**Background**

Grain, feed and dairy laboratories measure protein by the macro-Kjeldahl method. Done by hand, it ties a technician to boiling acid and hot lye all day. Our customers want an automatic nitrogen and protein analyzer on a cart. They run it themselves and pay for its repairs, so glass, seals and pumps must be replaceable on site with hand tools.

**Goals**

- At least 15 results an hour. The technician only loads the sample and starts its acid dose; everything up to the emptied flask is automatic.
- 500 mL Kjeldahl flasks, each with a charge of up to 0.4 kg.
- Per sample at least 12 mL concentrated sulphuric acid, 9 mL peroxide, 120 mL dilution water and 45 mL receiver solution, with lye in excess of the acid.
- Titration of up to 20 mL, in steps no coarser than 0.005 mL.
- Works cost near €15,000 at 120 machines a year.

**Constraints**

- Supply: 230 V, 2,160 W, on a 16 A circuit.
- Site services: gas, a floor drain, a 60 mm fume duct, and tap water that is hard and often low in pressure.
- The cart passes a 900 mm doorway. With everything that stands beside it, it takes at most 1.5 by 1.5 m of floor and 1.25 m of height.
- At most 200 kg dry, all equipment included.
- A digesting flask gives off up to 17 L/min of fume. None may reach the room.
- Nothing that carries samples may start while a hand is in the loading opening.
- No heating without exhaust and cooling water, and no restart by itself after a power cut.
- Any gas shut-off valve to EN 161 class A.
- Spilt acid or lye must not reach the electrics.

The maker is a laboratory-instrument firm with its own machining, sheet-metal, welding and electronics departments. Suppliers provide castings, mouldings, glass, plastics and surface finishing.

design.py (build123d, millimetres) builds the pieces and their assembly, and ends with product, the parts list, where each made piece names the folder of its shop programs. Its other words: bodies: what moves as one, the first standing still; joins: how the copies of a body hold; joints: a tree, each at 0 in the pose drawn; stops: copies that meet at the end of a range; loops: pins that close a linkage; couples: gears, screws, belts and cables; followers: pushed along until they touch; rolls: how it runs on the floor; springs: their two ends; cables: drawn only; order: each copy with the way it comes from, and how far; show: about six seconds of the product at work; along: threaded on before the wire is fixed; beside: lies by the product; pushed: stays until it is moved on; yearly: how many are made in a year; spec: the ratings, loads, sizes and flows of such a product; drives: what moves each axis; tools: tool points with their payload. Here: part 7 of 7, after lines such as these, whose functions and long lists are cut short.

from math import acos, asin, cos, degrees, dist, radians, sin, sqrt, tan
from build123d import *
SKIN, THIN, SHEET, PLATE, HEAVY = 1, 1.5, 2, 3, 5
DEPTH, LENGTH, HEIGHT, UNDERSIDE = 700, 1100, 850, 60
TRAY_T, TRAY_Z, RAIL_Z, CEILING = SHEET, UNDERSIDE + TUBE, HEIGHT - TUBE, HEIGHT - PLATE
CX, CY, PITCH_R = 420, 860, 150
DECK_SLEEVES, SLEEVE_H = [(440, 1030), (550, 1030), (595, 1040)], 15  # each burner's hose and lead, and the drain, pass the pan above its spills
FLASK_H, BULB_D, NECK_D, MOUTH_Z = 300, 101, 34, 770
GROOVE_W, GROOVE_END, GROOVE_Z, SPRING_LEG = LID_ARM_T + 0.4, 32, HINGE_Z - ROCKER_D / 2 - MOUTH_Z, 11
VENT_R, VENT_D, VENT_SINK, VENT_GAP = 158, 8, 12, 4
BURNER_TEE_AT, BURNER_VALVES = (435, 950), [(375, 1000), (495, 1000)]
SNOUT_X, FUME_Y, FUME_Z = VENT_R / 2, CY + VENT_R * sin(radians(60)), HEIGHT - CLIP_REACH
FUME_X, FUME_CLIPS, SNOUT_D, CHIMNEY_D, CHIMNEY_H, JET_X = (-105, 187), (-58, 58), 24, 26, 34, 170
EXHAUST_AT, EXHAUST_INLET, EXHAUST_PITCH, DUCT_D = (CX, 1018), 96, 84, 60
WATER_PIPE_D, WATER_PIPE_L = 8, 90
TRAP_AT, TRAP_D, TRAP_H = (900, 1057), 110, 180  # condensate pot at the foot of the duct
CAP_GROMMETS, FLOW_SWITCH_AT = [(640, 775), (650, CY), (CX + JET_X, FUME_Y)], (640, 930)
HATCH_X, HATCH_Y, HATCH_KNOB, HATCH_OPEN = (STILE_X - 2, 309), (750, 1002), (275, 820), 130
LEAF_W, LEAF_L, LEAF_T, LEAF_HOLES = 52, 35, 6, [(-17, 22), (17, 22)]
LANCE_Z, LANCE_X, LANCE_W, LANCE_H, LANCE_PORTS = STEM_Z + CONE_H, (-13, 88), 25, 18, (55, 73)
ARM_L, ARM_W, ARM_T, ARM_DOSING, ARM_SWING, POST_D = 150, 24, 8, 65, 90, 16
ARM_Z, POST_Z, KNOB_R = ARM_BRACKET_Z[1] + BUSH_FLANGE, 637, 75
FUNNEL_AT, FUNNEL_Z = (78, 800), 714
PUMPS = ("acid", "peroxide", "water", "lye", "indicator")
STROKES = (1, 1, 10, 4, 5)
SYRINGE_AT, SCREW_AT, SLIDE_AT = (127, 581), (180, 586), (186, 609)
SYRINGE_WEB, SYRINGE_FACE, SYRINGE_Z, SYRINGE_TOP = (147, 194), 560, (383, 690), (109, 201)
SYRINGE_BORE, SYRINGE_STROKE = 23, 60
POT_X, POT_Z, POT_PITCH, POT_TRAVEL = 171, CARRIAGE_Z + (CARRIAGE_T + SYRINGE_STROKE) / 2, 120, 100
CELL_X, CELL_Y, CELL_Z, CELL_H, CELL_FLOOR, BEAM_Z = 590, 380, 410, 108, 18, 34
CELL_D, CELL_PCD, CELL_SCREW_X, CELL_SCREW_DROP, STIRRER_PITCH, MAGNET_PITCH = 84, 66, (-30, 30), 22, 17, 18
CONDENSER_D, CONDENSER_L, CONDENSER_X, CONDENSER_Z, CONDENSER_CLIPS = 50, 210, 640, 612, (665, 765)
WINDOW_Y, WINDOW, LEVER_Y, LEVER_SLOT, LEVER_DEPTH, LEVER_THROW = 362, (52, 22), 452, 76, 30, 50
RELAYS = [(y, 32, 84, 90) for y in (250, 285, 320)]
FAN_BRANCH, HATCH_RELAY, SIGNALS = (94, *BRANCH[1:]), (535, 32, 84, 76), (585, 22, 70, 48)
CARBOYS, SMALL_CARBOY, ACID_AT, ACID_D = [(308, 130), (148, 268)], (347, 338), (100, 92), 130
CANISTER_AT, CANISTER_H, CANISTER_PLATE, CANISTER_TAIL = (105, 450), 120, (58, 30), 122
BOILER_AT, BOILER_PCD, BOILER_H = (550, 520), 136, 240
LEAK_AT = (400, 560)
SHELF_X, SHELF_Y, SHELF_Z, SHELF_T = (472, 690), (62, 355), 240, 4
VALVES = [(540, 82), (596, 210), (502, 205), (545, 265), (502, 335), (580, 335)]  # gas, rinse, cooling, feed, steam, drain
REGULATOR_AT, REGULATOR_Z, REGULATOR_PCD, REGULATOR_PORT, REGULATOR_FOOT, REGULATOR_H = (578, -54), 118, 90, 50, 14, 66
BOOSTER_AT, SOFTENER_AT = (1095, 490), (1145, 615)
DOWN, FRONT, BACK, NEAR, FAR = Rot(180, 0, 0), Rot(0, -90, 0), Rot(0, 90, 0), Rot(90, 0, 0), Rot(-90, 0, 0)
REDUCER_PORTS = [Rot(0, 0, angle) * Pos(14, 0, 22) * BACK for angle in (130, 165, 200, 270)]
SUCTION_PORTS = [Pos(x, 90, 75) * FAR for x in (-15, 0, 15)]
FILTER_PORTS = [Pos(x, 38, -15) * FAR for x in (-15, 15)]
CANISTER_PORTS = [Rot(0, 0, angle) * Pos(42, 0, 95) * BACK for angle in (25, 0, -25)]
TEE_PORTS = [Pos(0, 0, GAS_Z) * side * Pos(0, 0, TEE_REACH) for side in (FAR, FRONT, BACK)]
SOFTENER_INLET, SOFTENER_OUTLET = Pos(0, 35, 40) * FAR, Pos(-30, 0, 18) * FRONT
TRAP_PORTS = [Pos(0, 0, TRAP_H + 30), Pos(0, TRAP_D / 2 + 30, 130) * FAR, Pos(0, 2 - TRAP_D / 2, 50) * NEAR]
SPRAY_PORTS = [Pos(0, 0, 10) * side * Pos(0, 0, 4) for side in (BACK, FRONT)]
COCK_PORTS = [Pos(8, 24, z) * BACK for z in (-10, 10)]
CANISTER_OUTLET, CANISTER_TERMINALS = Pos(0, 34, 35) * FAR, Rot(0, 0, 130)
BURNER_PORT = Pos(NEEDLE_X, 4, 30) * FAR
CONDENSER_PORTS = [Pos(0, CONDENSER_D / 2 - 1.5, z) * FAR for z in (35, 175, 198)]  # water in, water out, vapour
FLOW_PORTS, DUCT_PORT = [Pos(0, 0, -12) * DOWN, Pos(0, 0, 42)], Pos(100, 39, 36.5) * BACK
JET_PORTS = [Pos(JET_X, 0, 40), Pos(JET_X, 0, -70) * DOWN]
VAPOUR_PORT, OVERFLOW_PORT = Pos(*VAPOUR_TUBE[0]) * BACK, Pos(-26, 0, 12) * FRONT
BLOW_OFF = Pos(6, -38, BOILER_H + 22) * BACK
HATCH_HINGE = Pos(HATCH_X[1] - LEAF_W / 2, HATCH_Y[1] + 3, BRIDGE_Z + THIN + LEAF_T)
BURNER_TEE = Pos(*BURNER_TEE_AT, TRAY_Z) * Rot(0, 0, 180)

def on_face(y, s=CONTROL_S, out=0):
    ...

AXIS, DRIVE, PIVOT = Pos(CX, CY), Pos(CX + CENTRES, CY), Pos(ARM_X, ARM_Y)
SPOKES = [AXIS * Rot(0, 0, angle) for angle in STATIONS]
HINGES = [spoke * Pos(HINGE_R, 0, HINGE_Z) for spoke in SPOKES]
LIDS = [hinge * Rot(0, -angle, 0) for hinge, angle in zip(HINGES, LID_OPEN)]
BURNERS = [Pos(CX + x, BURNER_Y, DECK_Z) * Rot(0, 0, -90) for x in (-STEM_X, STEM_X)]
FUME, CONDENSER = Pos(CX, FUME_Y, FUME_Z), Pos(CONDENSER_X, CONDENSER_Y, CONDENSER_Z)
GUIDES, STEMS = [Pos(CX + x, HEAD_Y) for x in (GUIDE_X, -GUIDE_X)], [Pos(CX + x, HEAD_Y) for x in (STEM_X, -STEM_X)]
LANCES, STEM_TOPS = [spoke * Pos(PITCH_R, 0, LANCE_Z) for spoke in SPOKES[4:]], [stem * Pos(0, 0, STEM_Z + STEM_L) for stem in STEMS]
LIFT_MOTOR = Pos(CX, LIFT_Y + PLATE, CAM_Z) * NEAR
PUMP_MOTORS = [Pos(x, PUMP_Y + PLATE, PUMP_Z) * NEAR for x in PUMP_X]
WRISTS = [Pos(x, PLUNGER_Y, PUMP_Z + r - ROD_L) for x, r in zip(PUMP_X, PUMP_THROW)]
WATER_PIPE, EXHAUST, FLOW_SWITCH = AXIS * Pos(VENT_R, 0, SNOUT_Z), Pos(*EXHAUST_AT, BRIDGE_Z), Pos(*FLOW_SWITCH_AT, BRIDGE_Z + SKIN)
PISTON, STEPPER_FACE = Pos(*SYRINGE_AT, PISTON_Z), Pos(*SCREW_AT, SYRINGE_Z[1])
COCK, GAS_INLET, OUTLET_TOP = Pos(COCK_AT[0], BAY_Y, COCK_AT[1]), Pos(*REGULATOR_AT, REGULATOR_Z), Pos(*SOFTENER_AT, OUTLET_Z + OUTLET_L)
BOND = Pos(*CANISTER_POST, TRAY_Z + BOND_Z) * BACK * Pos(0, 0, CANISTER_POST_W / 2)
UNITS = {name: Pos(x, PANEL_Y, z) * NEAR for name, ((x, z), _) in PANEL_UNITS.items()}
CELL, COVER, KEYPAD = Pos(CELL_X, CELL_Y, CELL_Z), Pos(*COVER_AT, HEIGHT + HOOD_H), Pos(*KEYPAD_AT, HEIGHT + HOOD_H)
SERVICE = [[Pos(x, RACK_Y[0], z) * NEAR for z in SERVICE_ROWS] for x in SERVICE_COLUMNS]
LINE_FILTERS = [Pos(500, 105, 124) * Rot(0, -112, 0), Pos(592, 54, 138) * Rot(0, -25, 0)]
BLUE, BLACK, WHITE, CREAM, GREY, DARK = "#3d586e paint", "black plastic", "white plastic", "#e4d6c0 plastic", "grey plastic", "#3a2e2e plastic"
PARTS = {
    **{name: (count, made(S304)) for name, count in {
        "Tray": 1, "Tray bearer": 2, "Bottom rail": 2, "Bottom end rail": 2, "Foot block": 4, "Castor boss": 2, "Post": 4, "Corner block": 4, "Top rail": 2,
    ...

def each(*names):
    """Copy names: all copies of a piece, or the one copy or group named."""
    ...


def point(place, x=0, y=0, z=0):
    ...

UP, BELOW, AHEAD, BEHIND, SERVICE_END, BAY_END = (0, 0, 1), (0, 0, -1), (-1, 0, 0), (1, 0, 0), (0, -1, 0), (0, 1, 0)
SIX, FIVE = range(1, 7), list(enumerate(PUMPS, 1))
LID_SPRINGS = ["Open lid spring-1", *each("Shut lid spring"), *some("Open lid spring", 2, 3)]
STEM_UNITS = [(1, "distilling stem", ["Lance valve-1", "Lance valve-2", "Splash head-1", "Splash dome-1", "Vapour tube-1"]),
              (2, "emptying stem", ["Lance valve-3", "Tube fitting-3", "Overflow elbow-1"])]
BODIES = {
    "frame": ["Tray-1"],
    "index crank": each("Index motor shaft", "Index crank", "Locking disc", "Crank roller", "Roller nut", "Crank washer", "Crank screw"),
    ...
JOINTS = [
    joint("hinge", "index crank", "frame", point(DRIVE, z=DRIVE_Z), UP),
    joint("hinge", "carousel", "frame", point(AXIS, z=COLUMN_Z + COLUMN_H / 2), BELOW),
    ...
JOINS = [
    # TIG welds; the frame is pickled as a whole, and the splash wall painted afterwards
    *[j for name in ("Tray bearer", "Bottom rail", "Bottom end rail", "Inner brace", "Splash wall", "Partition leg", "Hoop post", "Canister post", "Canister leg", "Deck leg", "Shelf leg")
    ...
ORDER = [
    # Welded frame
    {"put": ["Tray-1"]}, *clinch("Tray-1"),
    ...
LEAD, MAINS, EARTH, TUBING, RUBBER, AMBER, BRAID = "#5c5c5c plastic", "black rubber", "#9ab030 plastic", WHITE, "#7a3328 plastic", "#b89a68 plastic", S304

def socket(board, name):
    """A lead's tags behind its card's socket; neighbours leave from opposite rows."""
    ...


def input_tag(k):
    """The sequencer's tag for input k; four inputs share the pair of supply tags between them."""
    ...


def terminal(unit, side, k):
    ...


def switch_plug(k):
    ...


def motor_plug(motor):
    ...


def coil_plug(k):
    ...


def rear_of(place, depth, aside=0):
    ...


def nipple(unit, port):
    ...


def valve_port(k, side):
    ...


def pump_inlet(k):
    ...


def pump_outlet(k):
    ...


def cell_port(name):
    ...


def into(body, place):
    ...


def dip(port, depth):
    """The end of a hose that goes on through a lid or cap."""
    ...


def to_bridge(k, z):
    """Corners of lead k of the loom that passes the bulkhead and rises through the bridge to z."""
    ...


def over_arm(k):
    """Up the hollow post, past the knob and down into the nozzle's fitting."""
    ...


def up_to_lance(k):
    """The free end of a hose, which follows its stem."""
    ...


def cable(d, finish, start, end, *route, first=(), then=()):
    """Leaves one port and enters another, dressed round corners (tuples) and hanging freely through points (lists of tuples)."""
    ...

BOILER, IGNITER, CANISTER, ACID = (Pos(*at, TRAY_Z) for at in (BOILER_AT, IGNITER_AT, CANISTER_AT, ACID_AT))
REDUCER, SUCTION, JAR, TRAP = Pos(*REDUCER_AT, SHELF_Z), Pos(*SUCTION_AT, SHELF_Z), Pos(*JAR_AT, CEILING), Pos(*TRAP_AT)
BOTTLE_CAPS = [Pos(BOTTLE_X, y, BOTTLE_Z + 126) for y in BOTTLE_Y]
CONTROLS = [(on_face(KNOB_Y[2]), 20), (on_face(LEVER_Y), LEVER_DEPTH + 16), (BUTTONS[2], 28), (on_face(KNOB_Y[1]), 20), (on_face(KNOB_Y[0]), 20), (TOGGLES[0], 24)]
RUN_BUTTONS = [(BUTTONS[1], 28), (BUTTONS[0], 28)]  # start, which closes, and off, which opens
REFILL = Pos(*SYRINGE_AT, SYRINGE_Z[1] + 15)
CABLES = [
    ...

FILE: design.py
    # Between the boards
    cable(3, LEAD, socket("Regulator", "sequencer"), socket("Sequencer", "supply"), (270, 170, 715), (270, 170, 685), (270, 230, 685), (270, 230, 705), (270, 275, 705),
          (270, 275, 738), (270, 298, 738)),
    cable(3, LEAD, socket("Regulator", "photocell"), socket("Photocell", "supply"), (275, 166, 724), (275, 220, 724), (275, 220, 700), (275, 392, 700), (295, 392, 700),
          (295, 392, 724), (270, 392, 724), (270, 392, 754)),
    cable(3, LEAD, socket("Sequencer", "outputs"), socket("Output", "bus"), (270, 298, 752), (270, 298, 696), (270, 230, 696)),
    cable(3, LEAD, socket("Sequencer", "syringe"), socket("Syringe", "bus"), (290, 294, 761), (290, 338, 761), (270, 338, 761), (270, 338, 781)),
    cable(3, LEAD, socket("Sequencer", "photocell"), socket("Photocell", "bus"), (275, 298, 767), (275, 298, 745), (275, 392, 745), (275, 392, 781)),
    # Panels
    cable(4, LEAD, socket("Sequencer", "console"), rear_of(*CONTROLS[0], 3), (290, 298, 789), (290, 298, 842), (260, 298, 842), (260, 345, 842), (260, 345, 896),
          (260, 517, 896), (89, 517, 896)),
    cable(3, LEAD, socket("Sequencer", "service panel"), rear_of(SERVICE[0][0], 28, 4), (320, 294, 746), (320, 210, 746), (297, 210, 746), (297, 210, 787)),
    *[cable(2.5, LEAD, rear_of(*a, -3), rear_of(*b, 3), *[tuple(rear_of(c[0], max(a[1], b[1]) + 14, s).position) for c, s in ((a, -3), (b, 3))])
      for loom in (CONTROLS, RUN_BUTTONS) for a, b in zip(loom, loom[1:])],
    *[cable(2.5, LEAD, rear_of(a, da, -4), rear_of(b, db, 4), tuple(rear_of(a, 40, -4).position), tuple(rear_of(b, 40, 4).position))
      for a, b, da, db in zip(SERVICE[0], SERVICE[0][1:], (28, 24, 28), (24, 28, 28))],
    cable(3, LEAD, socket("Sequencer", "display"), rear_of(on_face(WINDOW_Y), 30, 14), (275, 294, 781), (275, 335, 781), (275, 335, 850), (255, 335, 850),
          (255, 335, 902), (100, 335, 902), (100, 362, 902)),
    cable(3, LEAD, socket("Sequencer", "relays"), terminal(RELAYS[2], 1, 0), (295, 294, 771), (295, 294, 838), (295, 340, 838), (270, 340, 838), (270, 340, 925),
          (415, 340, 925), (415, 310, 925), (396, 310, 925)),
    cable(2.5, LEAD, terminal(RELAYS[2], 1, 2), terminal(RELAYS[1], 1, 0), (396, 330, 940), (396, 275, 940)),
    cable(2.5, LEAD, terminal(RELAYS[1], 1, 2), terminal(RELAYS[0], 1, 0), (396, 295, 930), (415, 295, 930), (415, 240, 930), (396, 240, 930)),
    cable(4, LEAD, socket("Sequencer", "keypad"), terminal(SIGNALS, -1, 0), (295, 298, 776), (295, 340, 776), (265, 340, 776), (265, 340, 900), (265, 580, 900),
          (331, 580, 900)),
    cable(9.8, "#8c8670 plastic", KEYPAD * Pos(312, -80, 84) * BACK, terminal(SIGNALS, 1, 0), [(560, 366, 1050), (663, 410, 1002), (735, 421, 925), (765, 366, 915),
          (728, 333, 927), (690, 330, 930), (670, 330, 930)], (520, 330, 930), (520, 580, 930), (389, 580, 930)),  # keypad unit
    # Motors and valves
    cable(5, CREAM, Pos(*VALVES[0], SHELF_Z + 37) * Rot(0, 0, -75) * Pos(16.5, 0) * BACK, socket("Output", "main gas valve"), [(574, 42, 250), (606, 36, 165),
          (622, 36, 118)], (628, 36, 100), (680, 36, 100), (680, 70, 100), (645, 70, 100), (645, 110, 100), (645, 110, 230), (645, 230, 230), (455, 230, 230),
          (455, 230, 705)),
    cable(4, LEAD, socket("Output", "first burner valve"), IGNITER * Pos(2, 44, 52) * FAR, (460, 234, 710), (460, 234, 230), (460, 260, 230), (550, 260, 230),
          (550, 260, 137), (580, 260, 137)),  # each through its flame relay
    cable(4, LEAD, socket("Output", "second burner valve"), IGNITER * Pos(22, 44, 52) * FAR, (465, 230, 715), (465, 230, 240), (465, 265, 240), (465, 265, 137),
          (600, 265, 137)),
    cable(4, LEAD, IGNITER * Pos(2, 44, 30) * FAR, coil_plug(6), (580, 425, 115), (460, 425, 115), (460, 1000, 115), (460, 1000, 175), (375, 1000, 175)),
    cable(4, LEAD, IGNITER * Pos(22, 44, 30) * FAR, coil_plug(7), (600, 430, 115), (465, 430, 115), (465, 1000, 115), (465, 1000, 175), (495, 1000, 175)),
    cable(4, LEAD, socket("Output", "rinse valve"), coil_plug(1), (300, 230, 735), (300, 200, 735), (480, 200, 735), (480, 200, 365), (596, 200, 365), (596, 240, 365),
          (596, 240, 335), (596, 210, 335)),
    cable(4, LEAD, socket("Regulator", "cooling valve"), coil_plug(2), (280, 170, 747), (280, 205, 747), (475, 205, 747), (475, 205, 350), (502, 205, 350)),
    cable(4, LEAD, socket("Output", "feed valve"), coil_plug(3), (500, 234, 720), (500, 234, 365), (500, 265, 365), (575, 265, 365), (575, 265, 335), (545, 265, 335)),
    cable(4, LEAD, socket("Output", "steam valve"), coil_plug(4), (290, 230, 725), (290, 335, 725), (445, 335, 725), (445, 335, 345), (502, 335, 345)),
    cable(4, LEAD, socket("Output", "drain valve"), coil_plug(5), (290, 234, 730), (290, 305, 730), (580, 305, 730), (580, 305, 330), (580, 335, 330)),
    cable(4, LEAD, socket("Output", "suction pump"), SUCTION * Pos(0, 92, 50) * FAR, (450, 234, 740), (450, 285, 740), (450, 285, 290), (450, 315, 290), (660, 315, 290)),
    cable(5, "#6f949c plastic", CANISTER * Pos(36, 0, CANISTER_H + 30) * BACK, socket("Regulator", "canister pump"), [(225, 490, 222), (282, 580, 232), (303, 606, 285),
          (288, 606, 348), (250, 606, 385)], (210, 606, 400), (210, 606, 585), (240, 545, 585), (240, 166, 585), (275, 166, 585), (275, 166, 754)),
    cable(3, "#c8683c plastic", CANISTER * CANISTER_TERMINALS * Pos(44, -7, CANISTER_H + 60) * NEAR, BOND * Pos(0, -5, 2.5) * Rot(60, 0, 0),
          [(89, 501, 252), (84, 509, 232), (77, 531, 232)]),  # bonds the pump's case to the frame
    cable(4, LEAD, socket("Output", "refill valve"), REFILL * Pos(0, 0, 37), (280, 230, 781), (280, 440, 781), (280, 440, 630), (205, 440, 630), (205, 530, 630),
          (205, 530, 770), (*SYRINGE_AT, 770)),
    cable(4, LEAD, socket("Output", "stirrer"), rear_of(CELL, PLATE + 42), (320, 234, 786), (320, 300, 786), (320, 300, 670), (530, 300, 670), (530, 300, 350),
          (590, 300, 350), (590, 380, 350)),
    cable(4, LEAD, socket("Output", "acid pump"), motor_plug(PUMP_MOTORS[0]), (325, 234, 756), (325, 455, 756), (245, 455, 756), (245, 614, 756), (245, 614, 830),
          (290, 614, 830)),
    cable(4, LEAD, socket("Output", "peroxide pump"), motor_plug(PUMP_MOTORS[1]), (325, 230, 761), (325, 460, 761), (240, 460, 761), (240, 614, 761), (240, 614, 835),
          (370, 614, 835)),
    cable(4, LEAD, socket("Output", "water pump"), motor_plug(PUMP_MOTORS[2]), (325, 234, 766), (325, 460, 766), (245, 460, 766), (245, 614, 766), (395, 614, 766),
          (395, 614, 830), (450, 614, 830)),
    cable(4, LEAD, socket("Output", "lye pump"), motor_plug(PUMP_MOTORS[3]), (325, 230, 771), (325, 455, 771), (325, 455, 814), (240, 455, 814), (240, 525, 814),
          (530, 525, 814), (530, 525, 840), (530, 614, 840)),
    cable(4, LEAD, socket("Output", "indicator pump"), motor_plug(PUMP_MOTORS[4]), (325, 234, 776), (325, 450, 776), (325, 450, 838), (655, 450, 838), (655, 614, 838),
          (610, 614, 838)),
    cable(4, LEAD, socket("Output", "lift"), motor_plug(LIFT_MOTOR), (290, 230, 791), (290, 440, 791), (290, 440, 625), (235, 440, 625), (235, 555, 625), (235, 555, 697),
          *to_bridge(7, 935), (316, 719, 935), (316, 849, 935), (420, 849, 935)),
    cable(4, LEAD, socket("Syringe", "stepper"), STEPPER_FACE * Pos(0, -27, 33) * NEAR, (275, 338, 705), (275, 440, 705), (180, 440, 705),
          (180, 440, 620), (180, 535, 620), (180, 535, 723)),
    # Sensors
    cable(3, LEAD, socket("Syringe", "travel"), Pos(POT_X, SYRINGE_FACE - 3, POT_Z + POT_PITCH / 2 + 4), (270, 344, 730), (270, 344, 705), (270, 435, 705), (POT_X, 435, 705),
          (POT_X, 435, 615), (POT_X, 557, 615)),
    cable(3, LEAD, socket("Photocell", "photocell"), CELL * Pos(-CELL_D / 2 - 18, 0, BEAM_Z) * FRONT, (270, 392, 705), (270, 392, 515), (495, 392, 515), (495, 392, 444),
          (495, 360, 444), (515, 360, 444), (515, 380, 444)),
    cable(3, LEAD, socket("Photocell", "lamp"), CELL * Pos(CELL_D / 2 + 18, 0, BEAM_Z) * BACK, (635, 396, 730), (635, 396, 444), (635, 415, 444), (665, 415, 444),
          (665, 380, 444)),
    cable(3, LEAD, input_tag(1), switch_plug(1), (270, 294, 693), (270, 315, 693), (270, 315, 570), (425, 315, 570), (425, 622, 570), (425, 622, 385),
          (570, 622, 385), (570, 622, 320), (570, 830, 320), (570, 830, 285), (570, 860, 285)),
    cable(3, LEAD, input_tag(2), switch_plug(2), (280, 298, 693), (280, 298, 590), (280, 470, 590), (260, 470, 590), (260, 570, 590), (285, 570, 590),
          (285, 700, 590), (285, 700, 430), (366, 700, 430), (366, 860, 430)),
    cable(3, LEAD, input_tag(3), switch_plug(3), (270, 294, 699), (270, 294, 620), (230, 294, 620), (230, 555, 620), (230, 555, 697), *to_bridge(6, 947), (316, 719, 947),
          (316, 805, 947), (387, 805, 947)),
    cable(3, LEAD, input_tag(4), switch_plug(4), (270, 298, 699), (270, 320, 699), (270, 320, 610), (235, 320, 610), (235, 550, 610), (235, 550, 703), *to_bridge(3, 872),
          (310, 699, 872), (530, 699, 872), (530, 805, 872), (453, 805, 872), (453, 805, 905)),
    cable(3, LEAD, input_tag(5), switch_plug(5), (280, 294, 701), (280, 320, 701), (300, 320, 701), (300, 320, 630), (300, 460, 630), (230, 460, 630),
          (230, 695, 630), (160, 695, 630), (160, 695, 745), (193, 695, 745)),
    cable(3, LEAD, input_tag(6), switch_plug(6), (270, 298, 701), (270, 325, 701), (330, 325, 701), (330, 325, 760), (330, 465, 760), (245, 465, 760),
          (245, 560, 760), (290, 560, 760)),
    cable(3, LEAD, input_tag(7), switch_plug(7), (280, 294, 706), (280, 435, 706), (280, 435, 620), (345, 435, 620), (345, 525, 620), (345, 525, 760),
          (345, 560, 760), (370, 560, 760)),
    cable(3, LEAD, input_tag(8), switch_plug(8), (270, 298, 706), (270, 325, 706), (270, 325, 620), (420, 325, 620), (420, 525, 620), (420, 525, 760),
          (420, 560, 760), (450, 560, 760)),
    cable(3, LEAD, input_tag(9), switch_plug(9), (280, 294, 709), (280, 435, 709), (505, 435, 709), (505, 435, 620), (505, 525, 620), (505, 525, 760),
          (505, 560, 760), (530, 560, 760)),
    cable(3, LEAD, input_tag(10), switch_plug(10), (270, 298, 709), (270, 320, 709), (270, 320, 740), (515, 320, 740), (515, 320, 760),
          (515, 440, 760), (655, 440, 760), (655, 560, 760), (610, 560, 760)),
    cable(3, LEAD, input_tag(11), switch_plug(11), (280, 294, 714), (280, 275, 714), (280, 275, 620), (220, 275, 620), (220, 640, 620),
          (220, 640, 419), (220, 680, 419), (186, 680, 419)),
    cable(3, LEAD, input_tag(12), switch_plug(12), (270, 298, 714), (270, 320, 714), (290, 320, 714), (290, 395, 714), (290, 395, 625),
          (215, 395, 625), (215, 640, 625), (215, 640, 496), (215, 680, 496), (186, 680, 496)),
    cable(3, LEAD, input_tag(13), switch_plug(13), (280, 294, 716), (280, 294, 692), (280, 435, 692), (236, 435, 692), (236, 435, 620),
          (236, 672, 620), (160, 672, 620), (160, 672, 740), (236, 672, 740), (236, 711, 740)),
    cable(3, LEAD, input_tag(14), switch_plug(14), (275, 298, 716), (275, 330, 716), (275, 330, 605), (231, 330, 605), (231, 550, 605), (231, 550, 703), *to_bridge(2, 877),
          (310, 699, 877), (530, 699, 877), (530, 805, 877), (495, 805, 877), (495, 805, 944)),
    cable(3, LEAD, input_tag(15), terminal(HATCH_RELAY, -1, 0), (300, 294, 721), (300, 335, 721), (300, 335, 835), (250, 335, 835), (250, 335, 925), (250, 525, 925), (324, 525, 925)),
    cable(3, LEAD, terminal(HATCH_RELAY, -1, 2), HATCH_HINGE * Pos(0, LEAF_L, 6) * FAR, (324, 545, 925), (222, 545, 925), (222, 580, 925), (222, 580, 730), (222, 555, 730),
          (222, 555, 697), *to_bridge(4, 868), (316, 735, 868), (316, 1055, 868), (283, 1055, 868)),
    cable(3, LEAD, input_tag(16), Pos(*LEAK_AT, TRAY_Z + 16) * Pos(20, 0), (270, 298, 721), (270, 320, 721), (290, 320, 721), (290, 320, 705),
          (370, 320, 705), (370, 320, 505), (370, 485, 505), (370, 485, 420), (370, 560, 420), (370, 560, 115), (420, 560, 115)),
    cable(3, LEAD, socket("Sequencer", "flame"), IGNITER * Pos(-23, 44, 75) * FAR, (270, 298, 729), (270, 320, 729), (465, 320, 729), (465, 320, 160), (505, 320, 160),
          (505, 240, 160), (555, 240, 160)),
    cable(3, LEAD, socket("Sequencer", "level"), UNITS["Level relay"] * Pos(8, 13, 14) * FAR, (290, 294, 725), (290, 400, 725), (290, 400, 540), (414, 400, 540),
          (414, 400, 500), (414, 414.5, 475)),
    cable(5, RUBBER, IGNITER * Pos(2, 44, 75) * FAR, BURNERS[0] * Pos(24, 11.5, 30) * FAR, (580, 430, 160), (443, 430, 160), (443, 1024, 160), (443, 1024, 436),
          (443, 966, 436), (400, 966, 430)),  # spark and flame probe
    cable(5, RUBBER, IGNITER * Pos(22, 44, 75) * FAR, BURNERS[1] * Pos(24, 11.5, 30) * FAR, (600, 465, 160), (635, 465, 160), (635, 700, 160), (553, 700, 160),
          (553, 1024, 160), (553, 1024, 436), (545, 966, 430)),
    # Reagents to the pumps
    cable(6, "#c8c8c0 plastic", ACID * Pos(0, 0, 275), pump_inlet(0), [(100, 95, 418), (106, 118, 488)], (108, 125, 509), (108, 360, 509), (290, 360, 509),
          (290, 430, 509), (290, 430, 460), (290, 490, 460), first=[ACID * Pos(0, 0, 12)]),
    cable(6, TUBING, pump_inlet(1), BOTTLE_CAPS[0], (370, 490, 475), (330, 490, 475), (330, 490, 545), (330, 226, 545), (330, 226, 585), (404, 226, 585),
          then=dip(BOTTLE_CAPS[0], 118)),
    cable(7, "#8f8468 plastic", Pos(*SMALL_CARBOY, TRAY_Z + 279), pump_inlet(2), [(325, 338, 400), (279, 332, 414), (246, 322, 380), (268, 304, 342), (297, 296, 385),
          (289, 330, 456)], (286, 341, 480), (286, 341, 525), (286, 420, 525), (450, 420, 525), (450, 420, 470), (450, 490, 470)),
    cable(9, AMBER, Pos(*CARBOYS[0], TRAY_Z + 354), pump_inlet(3), [(345, 135, 472), (396, 150, 412), (391, 190, 359), (327, 212, 388), (268, 250, 434),
          (248, 320, 506)], (241, 343, 529), (241, 430, 529), (425, 430, 529), (425, 490, 529), (425, 490, 465), (530, 490, 465)),
    cable(7, "#6a4230 plastic", Pos(*CARBOYS[1], TRAY_Z + 354), pump_inlet(4), [(122, 255, 475), (58, 215, 478), (25, 180, 430), (55, 158, 362), (138, 165, 345),
          (186, 195, 392), (206, 230, 468)], (212, 241, 491), (212, 380, 491), (505, 380, 491), (505, 440, 491), (610, 440, 491), (610, 440, 445), (610, 490, 445)),
    cable(4, TUBING, REFILL * Pos(0, -20) * NEAR, BOTTLE_CAPS[1], (127, 545, 705), [(122, 548, 586), (117, 549, 484), (102, 530, 471), (111, 516, 495), (134, 521, 517)],
          (190, 520, 551), (335, 520, 551), (335, 305, 551), (335, 305, 580), (404, 305, 580), then=dip(BOTTLE_CAPS[1], 118)),
    # Doses to the flasks and the cell
    cable(6, TUBING, pump_outlet(0), PIVOT * Pos(0, -3.2, POST_Z - 2) * DOWN, (290, 665, 593), (207, 665, 593), (207, 721, 593), then=over_arm(0)),
    cable(6, TUBING, pump_outlet(1), PIVOT * Pos(0, 3.2, POST_Z - 2) * DOWN, (370, 622, 593), (370, 622, 555), (320, 622, 555), (320, 622, 610), (280, 622, 610),
          (280, 684, 612), (160, 684, 612), (160, 727, 612), (207, 727, 612), then=over_arm(1)),
    cable(6, TUBING, pump_outlet(2), WATER_PIPE * Pos(0, 0, WATER_PIPE_L), (450, 622, 593), (650, 622, 593), (650, CY, 593), (650, CY, 905), (CX + VENT_R, CY, 905)),
    cable(6, TUBING, pump_outlet(3), Pos(450, 655, 715) * FRONT, (530, 560, 593), (530, 560, 660), (425, 560, 660), (425, 655, 660), (425, 655, 715), then=up_to_lance(1)),
    cable(6, TUBING, pump_outlet(4), cell_port("indicator"), (610, 560, 593), (500, 560, 593), (500, 425, 593), (610, 425, 593), (610, 380, 593),
          then=dip(cell_port("indicator"), 20)),
    cable(3, TUBING, REFILL * Pos(0, 20) * FAR, cell_port("titrant"), (127, 618, 705), (127, 618, 750), (210, 618, 750), (210, 618, 675), (495, 618, 675),
          (495, 618, 590), (495, 370, 590), (573, 370, 590), then=dip(cell_port("titrant"), 117)),
    # Steam and distillate
    cable(8, BRAID, BOILER * Pos(35, 0, BOILER_H + 22), valve_port(4, FAR), (585, 520, 375), (585, 440, 375), (502, 440, 375), (502, 385, 375), (502, 385, 256)),
    cable(6, BRAID, valve_port(4, NEAR), Pos(595, 712, 712) * BACK, (502, 295, 256), (460, 295, 256), (460, 295, 455), (460, 615, 455), (625, 615, 455), (625, 712, 455),
          (625, 712, 712), then=up_to_lance(0)),
    cable(12, TUBING, nipple(CONDENSER, CONDENSER_PORTS[2]), Pos(CONDENSER_X, 775, 920) * DOWN, (CONDENSER_X, 775, 810),
          then=[into("distilling stem", STEM_TOPS[0] * VAPOUR_PORT)]),
    cable(6, TUBING, CONDENSER * DOWN, cell_port("distillate"), (640, 663, 588), (640, 400, 581), (590, 400, 579), then=dip(cell_port("distillate"), 119)),
    cable(10, BRAID, nipple(BOILER, BLOW_OFF), Pos(930, 675, 5) * FRONT, (640, 482, 347), (640, 482, 180), (640, 640, 180), (820, 640, 160), (860, 675, 5)),  # safety valve to the floor drain
    # Water
    cable(10, "#8c8670 plastic", Pos(*BOOSTER_AT, 32) * Pos(0, -85) * NEAR, Pos(1190, 330, 5) * FRONT),  # from the tap
    cable(10, "#8c8670 plastic", Pos(*BOOSTER_AT, 32) * Pos(0, 85) * FAR, nipple(Pos(*SOFTENER_AT), SOFTENER_INLET), [(1068, 672, 34), (1108, 716, 38)]),
    cable(10, "#8c8670 plastic", nipple(OUTLET_TOP, SOFTENER_OUTLET), nipple(JAR, FILTER_PORTS[0]), (725, 615, 769), (725, 600, 130), (600, 600, 130), (600, 600, 335),
          (600, 290, 335), (523, 290, 335), (523, 290, 832)),
    cable(7, RUBBER, nipple(JAR, FILTER_PORTS[1]), nipple(REDUCER, REDUCER_PORTS[0]), (553, 280, 832), (553, 280, 355), (553, 181, 355), (505, 181, 355),
          (505, 181, 310), (556, 181, 310), (556, 181, 262)),
    cable(6, BRAID, nipple(REDUCER, REDUCER_PORTS[3]), LINE_FILTERS[1] * Pos(0, 0, 34), (590, 55, 262), (640, 55, 262), (640, 55, 189), (640, 125, 189), (568, 125, 189),
          (568, 54, 189)),

    cable(6, BRAID, rear_of(LINE_FILTERS[1], 34), valve_port(2, NEAR), [(625, 55, 90)], (667, 60, 90), (667, 120, 90), (667, 120, 215), (450, 120, 215), (450, 120, 256),
          (502, 120, 256)),
    cable(6, BRAID, nipple(REDUCER, REDUCER_PORTS[2]), rear_of(LINE_FILTERS[0], 34), (543, 123, 262), (543, 123, 305), (465, 123, 305), (465, 65, 305), (465, 65, 230),
          (465, 105, 230), (552, 105, 230), (552, 105, 145)),
    cable(6, BRAID, LINE_FILTERS[0] * Pos(0, 0, 34), valve_port(3, NEAR), (448, 105, 103), (448, 185, 103), (448, 185, 295), (448, 290, 295), (585, 290, 295),
          (585, 290, 256), (585, 225, 256), (545, 225, 256)),
    cable(6, RUBBER, valve_port(3, FAR), BOILER * Pos(0, 35, BOILER_H + 22), (545, 425, 256), (505, 425, 256), (505, 425, 370), (505, 555, 370), (550, 555, 370)),
    cable(8, RUBBER, valve_port(2, FAR), nipple(CONDENSER, CONDENSER_PORTS[0]), (502, 305, 256), (502, 305, 580), (502, 615, 580), (640, 615, 580), (640, 730, 580),
          (640, 730, 647)),
    cable(8, RUBBER, nipple(CONDENSER, CONDENSER_PORTS[1]), nipple(FLOW_SWITCH, FLOW_PORTS[0]), (*FLOW_SWITCH_AT, 787)),
    cable(8, RUBBER, nipple(FLOW_SWITCH, FLOW_PORTS[1]), FUME * JET_PORTS[0], (*FLOW_SWITCH_AT, 945), (CX + JET_X, FUME_Y, 945)),
    cable(10, RUBBER, FUME * JET_PORTS[1], Pos(900, 725, 5) * FRONT, (CX + JET_X, FUME_Y, 730), (*DECK_SLEEVES[2], 640), (*DECK_SLEEVES[2], 200), (595, 800, 170), (770, 725, 150),
          (805, 725, 5)),  # to the floor drain
    cable(DUCT_D, GREY, EXHAUST * DUCT_PORT, TRAP * TRAP_PORTS[0], (*TRAP_AT, 891)),
    cable(DUCT_D, GREY, TRAP * TRAP_PORTS[1], Pos(900, 1350, 140) * NEAR),  # rising to the building's fume duct
    cable(10, RUBBER, nipple(TRAP, TRAP_PORTS[2]), Pos(900, 750, 5) * FAR),  # condensate to the floor drain
    cable(6, TUBING, nipple(REDUCER, REDUCER_PORTS[1]), valve_port(1, NEAR), (542, 153, 262), (542, 153, 300), (542, 235, 300), (595, 235, 300), (595, 235, 256),
          (635, 235, 256), (635, 170, 256), (596, 170, 256)),
    cable(6, TUBING, valve_port(1, FAR), nipple(cell_port("rinse"), SPRAY_PORTS[0]), (596, 275, 256), (596, 275, 565), (622, 335, 565), (622, 390, 565)),
    cable(6, TUBING, nipple(cell_port("rinse"), SPRAY_PORTS[1]), nipple(COCK, COCK_PORTS[0]), (450, 390, 565), (450, 390, 635),
          (450, 465, 635), (215, 465, 635), (215, 657, 635), (135, 657, 635), (135, 657, 758)),
    cable(6, TUBING, nipple(COCK, COCK_PORTS[1]), Pos(395, 660, 695) * BACK, (270, 657, 778), (270, 705, 778), (270, 705, 655), (270, 660, 655), (420, 660, 655),
          (420, 660, 695), then=up_to_lance(2)),
    # Gas: the main valve, then one for each burner
    cable(10, RUBBER, GAS_INLET * Pos(REGULATOR_PORT, 0) * BACK, Pos(900, -54, 5) * FRONT),  # from the gas tap
    cable(8, BRAID, valve_port(0, FAR), nipple(BURNER_TEE, TEE_PORTS[0]), (540, 240, 256), (540, 240, 330), (540, 440, 330), (540, 440, 99), (435, 440, 99)),
    *[cable(8, BRAID, nipple(BURNER_TEE, port), valve_port(k, NEAR), (x, BURNER_TEE_AT[1], 100)) for k, port, (x, _) in zip((6, 7), TEE_PORTS[::-1], BURNER_VALVES)],
    *[cable(8, BRAID, valve_port(k, FAR), nipple(burner, BURNER_PORT), (x, 1060, 101), (sleeve[0], 1060, 130), (*sleeve, 250), (*sleeve, 430))
      for k, burner, (x, _), sleeve in zip((6, 7), BURNERS, BURNER_VALVES, DECK_SLEEVES)],
    # Waste
    cable(6, TUBING, cell_port("drain"), valve_port(5, FAR), (590, 360, 580), (540, 360, 580), (540, 360, 330), (580, 360, 330), (580, 400, 330), (580, 400, 256),
          first=[cell_port("drain") * Pos(0, 0, -124)]),
    cable(6, TUBING, valve_port(5, NEAR), nipple(SUCTION, SUCTION_PORTS[0]), (580, 280, 256), (645, 280, 256), (645, 320, 256), (645, 320, 315)),
    cable(6, TUBING, nipple(SUCTION, SUCTION_PORTS[1]), Pos(390, 643, 720) * BACK, (660, 350, 315), (470, 350, 315), (470, 350, 520), (470, 525, 520), (470, 525, 655),
          (415, 525, 655), (415, 643, 655), (415, 643, 720), then=up_to_lance(3)),
    cable(8, TUBING, nipple(SUCTION, SUCTION_PORTS[2]), nipple(CANISTER, CANISTER_PORTS[2]), (675, 360, 315), (490, 360, 315), (490, 360, 180), (490, 465, 180),
          (235, 465, 180), (235, 414, 180), (182, 414, 180)),
    cable(9, "#8f8468 plastic", nipple(CANISTER, CANISTER_PORTS[1]), Pos(266, 729, 890) * DOWN, [(200, 450, 212), (184, 480, 318), (159, 480, 437), (172, 482, 505)],
          (178, 483, 538), (272, 585, 596), (276, 665, 602), (266, 729, 610), then=[into("emptying stem", STEM_TOPS[1] * OVERFLOW_PORT)]),  # overflow, falling all the way
    cable(13, AMBER, Pos(*FUNNEL_AT, FUNNEL_Z - 32) * DOWN, nipple(CANISTER, CANISTER_PORTS[0]), [(68, 790, 595), (62, 715, 525), (56, 600, 402), (97, 560, 336),
          (176, 560, 259), (226, 535, 198)]),
    cable(10, "#8a3c38 plastic", nipple(CANISTER * Pos(0, 0, CANISTER_H), CANISTER_OUTLET), Pos(660, 660, 130) * FRONT, [(128, 575, 240), (160, 596, 262),
          (182, 592, 306), (222, 588, 316), (300, 586, 304)], (337, 585, 298), (415, 585, 298), (415, 740, 298), (615, 740, 298), (615, 740, 130), (615, 660, 130),
          then=[into("frame", Pos(900, 700, 5) * FRONT)]),  # to the floor drain
]


def strokes(*names):
    return {f"{name} pump": 360 * STROKES[PUMPS.index(name)] for name in names}


product = {
    "name": "Automatic Kjeldahl nitrogen and protein analyzer",
    "yearly": 120,
    "pieces": {name: entry if "bought" in entry else {"folder": name.lower().replace(" ", "_"), **entry} for name, (_, entry) in PARTS.items()},
    "bodies": BODIES,
    "joins": JOINS,
    "joints": JOINTS,
    "stops": [{"joint": "hatch", "at": 0, "between": ["Hatch-1", "Bridge-1"]},
              {"joint": "hatch", "at": HATCH_OPEN, "between": ["Hinge leaf-1", "Hinge switch-1"]},
              {"joint": "dispenser arm", "at": 0, "between": ["Dispenser arm-1", "Stop pin-1"]},
              {"joint": "dispenser arm", "at": ARM_SWING, "between": ["Dispenser arm-1", "Stop pin-2"]},
              *[{"joint": body, "at": 0, "between": [f"Collar-{k + 2}", "Coupling head-1"]} for k, body, _ in STEM_UNITS],
              {"joint": "syringe", "at": 0, "between": ["Carriage-1", "Stop sleeve-1"]},
              {"joint": "syringe", "at": SYRINGE_STROKE, "between": ["Piston-1", "Syringe barrel-1"]}],
    "loops": [{"between": [f"{name} rod", f"{name} plunger"], "at": point(wrist), "axis": BAY_END} for name, wrist in zip(PUMPS, WRISTS)],
    "couples": [{"follows": "syringe screw", "drive": "syringe", "ratio": -360, "between": ["Lead screw-1", "Carriage-1"]}],
    "followers": [{"joint": "carousel", "between": ["Geneva wheel-1", "Crank roller-1", "Locking disc-1"], "pushed": True},
                  *[{"joint": f"lid {k}", "between": [f"Lid arm-{k}", "Lid ramp-1"], "toward": -1} for k in SIX],
                  {"joint": "coupling", "between": ["Coupling head-1", "Lift cam-1"], "toward": -1},
                  *[{"joint": body, "between": [f"Sealing cone-{k}", *each("Flask")], "toward": -1} for k, body, _ in STEM_UNITS]],
    "springs": [*[{"copy": copy, "from": ["carousel", point(hinge, 7.6, 8.7, -24)], "to": [f"lid {k}", point(lid, SPRING_LEG, -3, 3.4)]}
                  for k, copy, hinge, lid in zip(SIX, LID_SPRINGS, HINGES, LIDS)],
                *[{"copy": f"Head spring-{k}", "from": ["frame", point(STEMS[k - 1], z=HEIGHT)], "to": [body, point(LANCES[k - 1], z=LANCE_H)]}
                  for k, body, _ in STEM_UNITS]],
    "rolls": {"along": BEHIND, "wheels": [[f"wheel {k}", f"Castor wheel-{k}"] for k in SIX]},
    "drives": [{"joint": "index crank", "by": ["Index motor-1", "Index motor shaft-1"], "rated": 5, "peak": 8, "speed": 60},
               {"joint": "lift cam", "by": ["Lift motor-1", "Lift motor shaft-1"], "rated": 3, "peak": 5, "speed": 30},
               *[{"joint": f"{name} pump", "by": [f"Pump motor-{k}", f"Pump motor shaft-{k}"], "rated": 5, "peak": 8, "speed": 72} for k, name in FIVE],
               {"joint": "syringe", "by": ["Stepper-1", "Lead screw-1"], "rated": 100, "peak": 200, "speed": 1},
               {"joint": "stirrer", "by": ["Stirrer motor-1", "Stirrer shaft-1"], "rated": 0.01, "peak": 0.03, "speed": 2700}],
    "tools": [{"on": f"Flask-{k}", "at": point(spoke, PITCH_R, 0, MOUTH_Z - FLASK_H + BULB_D / 2), "payload_kg": 0.4} for k, spoke in zip(SIX, SPOKES)],
    "cables": CABLES,
    "order": ORDER,
    "beside": each("Booster pump", "Booster cowl", "Softener", "Softener head", "Softener pipe", "Softener elbow", "Condensate trap"),  # they stand on the floor, piped to the cart
    "show": [{"move": {"hatch": HATCH_OPEN}, "seconds": 0.5},
             {"move": {"dispenser arm": ARM_SWING}, "seconds": 0.5},
             {"move": {"dosing lever": LEVER_THROW, **strokes("acid", "peroxide")}, "seconds": 0.8},
             {"move": {"dispenser arm": 0, "dosing lever": 0}, "seconds": 0.5},
             {"move": {"hatch": 0}, "seconds": 0.5},
             {"move": {"index crank": 360}, "seconds": 1.2, "steady": True},
             {"move": {"lift cam": 180, **strokes("water", "indicator")}, "seconds": 1.4},
             {"move": {**strokes("lye"), "syringe": SYRINGE_STROKE, "stirrer": 1440}, "seconds": 1.2},
             {"move": {"lift cam": 360, "syringe": 0}, "seconds": 0.7},
             {"move": {"index crank": 720}, "seconds": 1.2, "steady": True}],
    "spec": {"grams": 156000, "volts": 230, "watts": 2160,
             # The flames stand on the grids; the air that the burners draw in cools their tubes and feet
             "hot": {**{copy: heat for name, heat in (("Burner grid", 1100), ("Burner", 150), ("Burner foot", 60)) for copy in each(name)}, "Steam generator-1": 110},
             "flows": [{"of": "water", "bar": 1, "in": point(pump_inlet(2), z=-2), "out": point(pump_outlet(2), z=-2), "bore": 3}]},
}
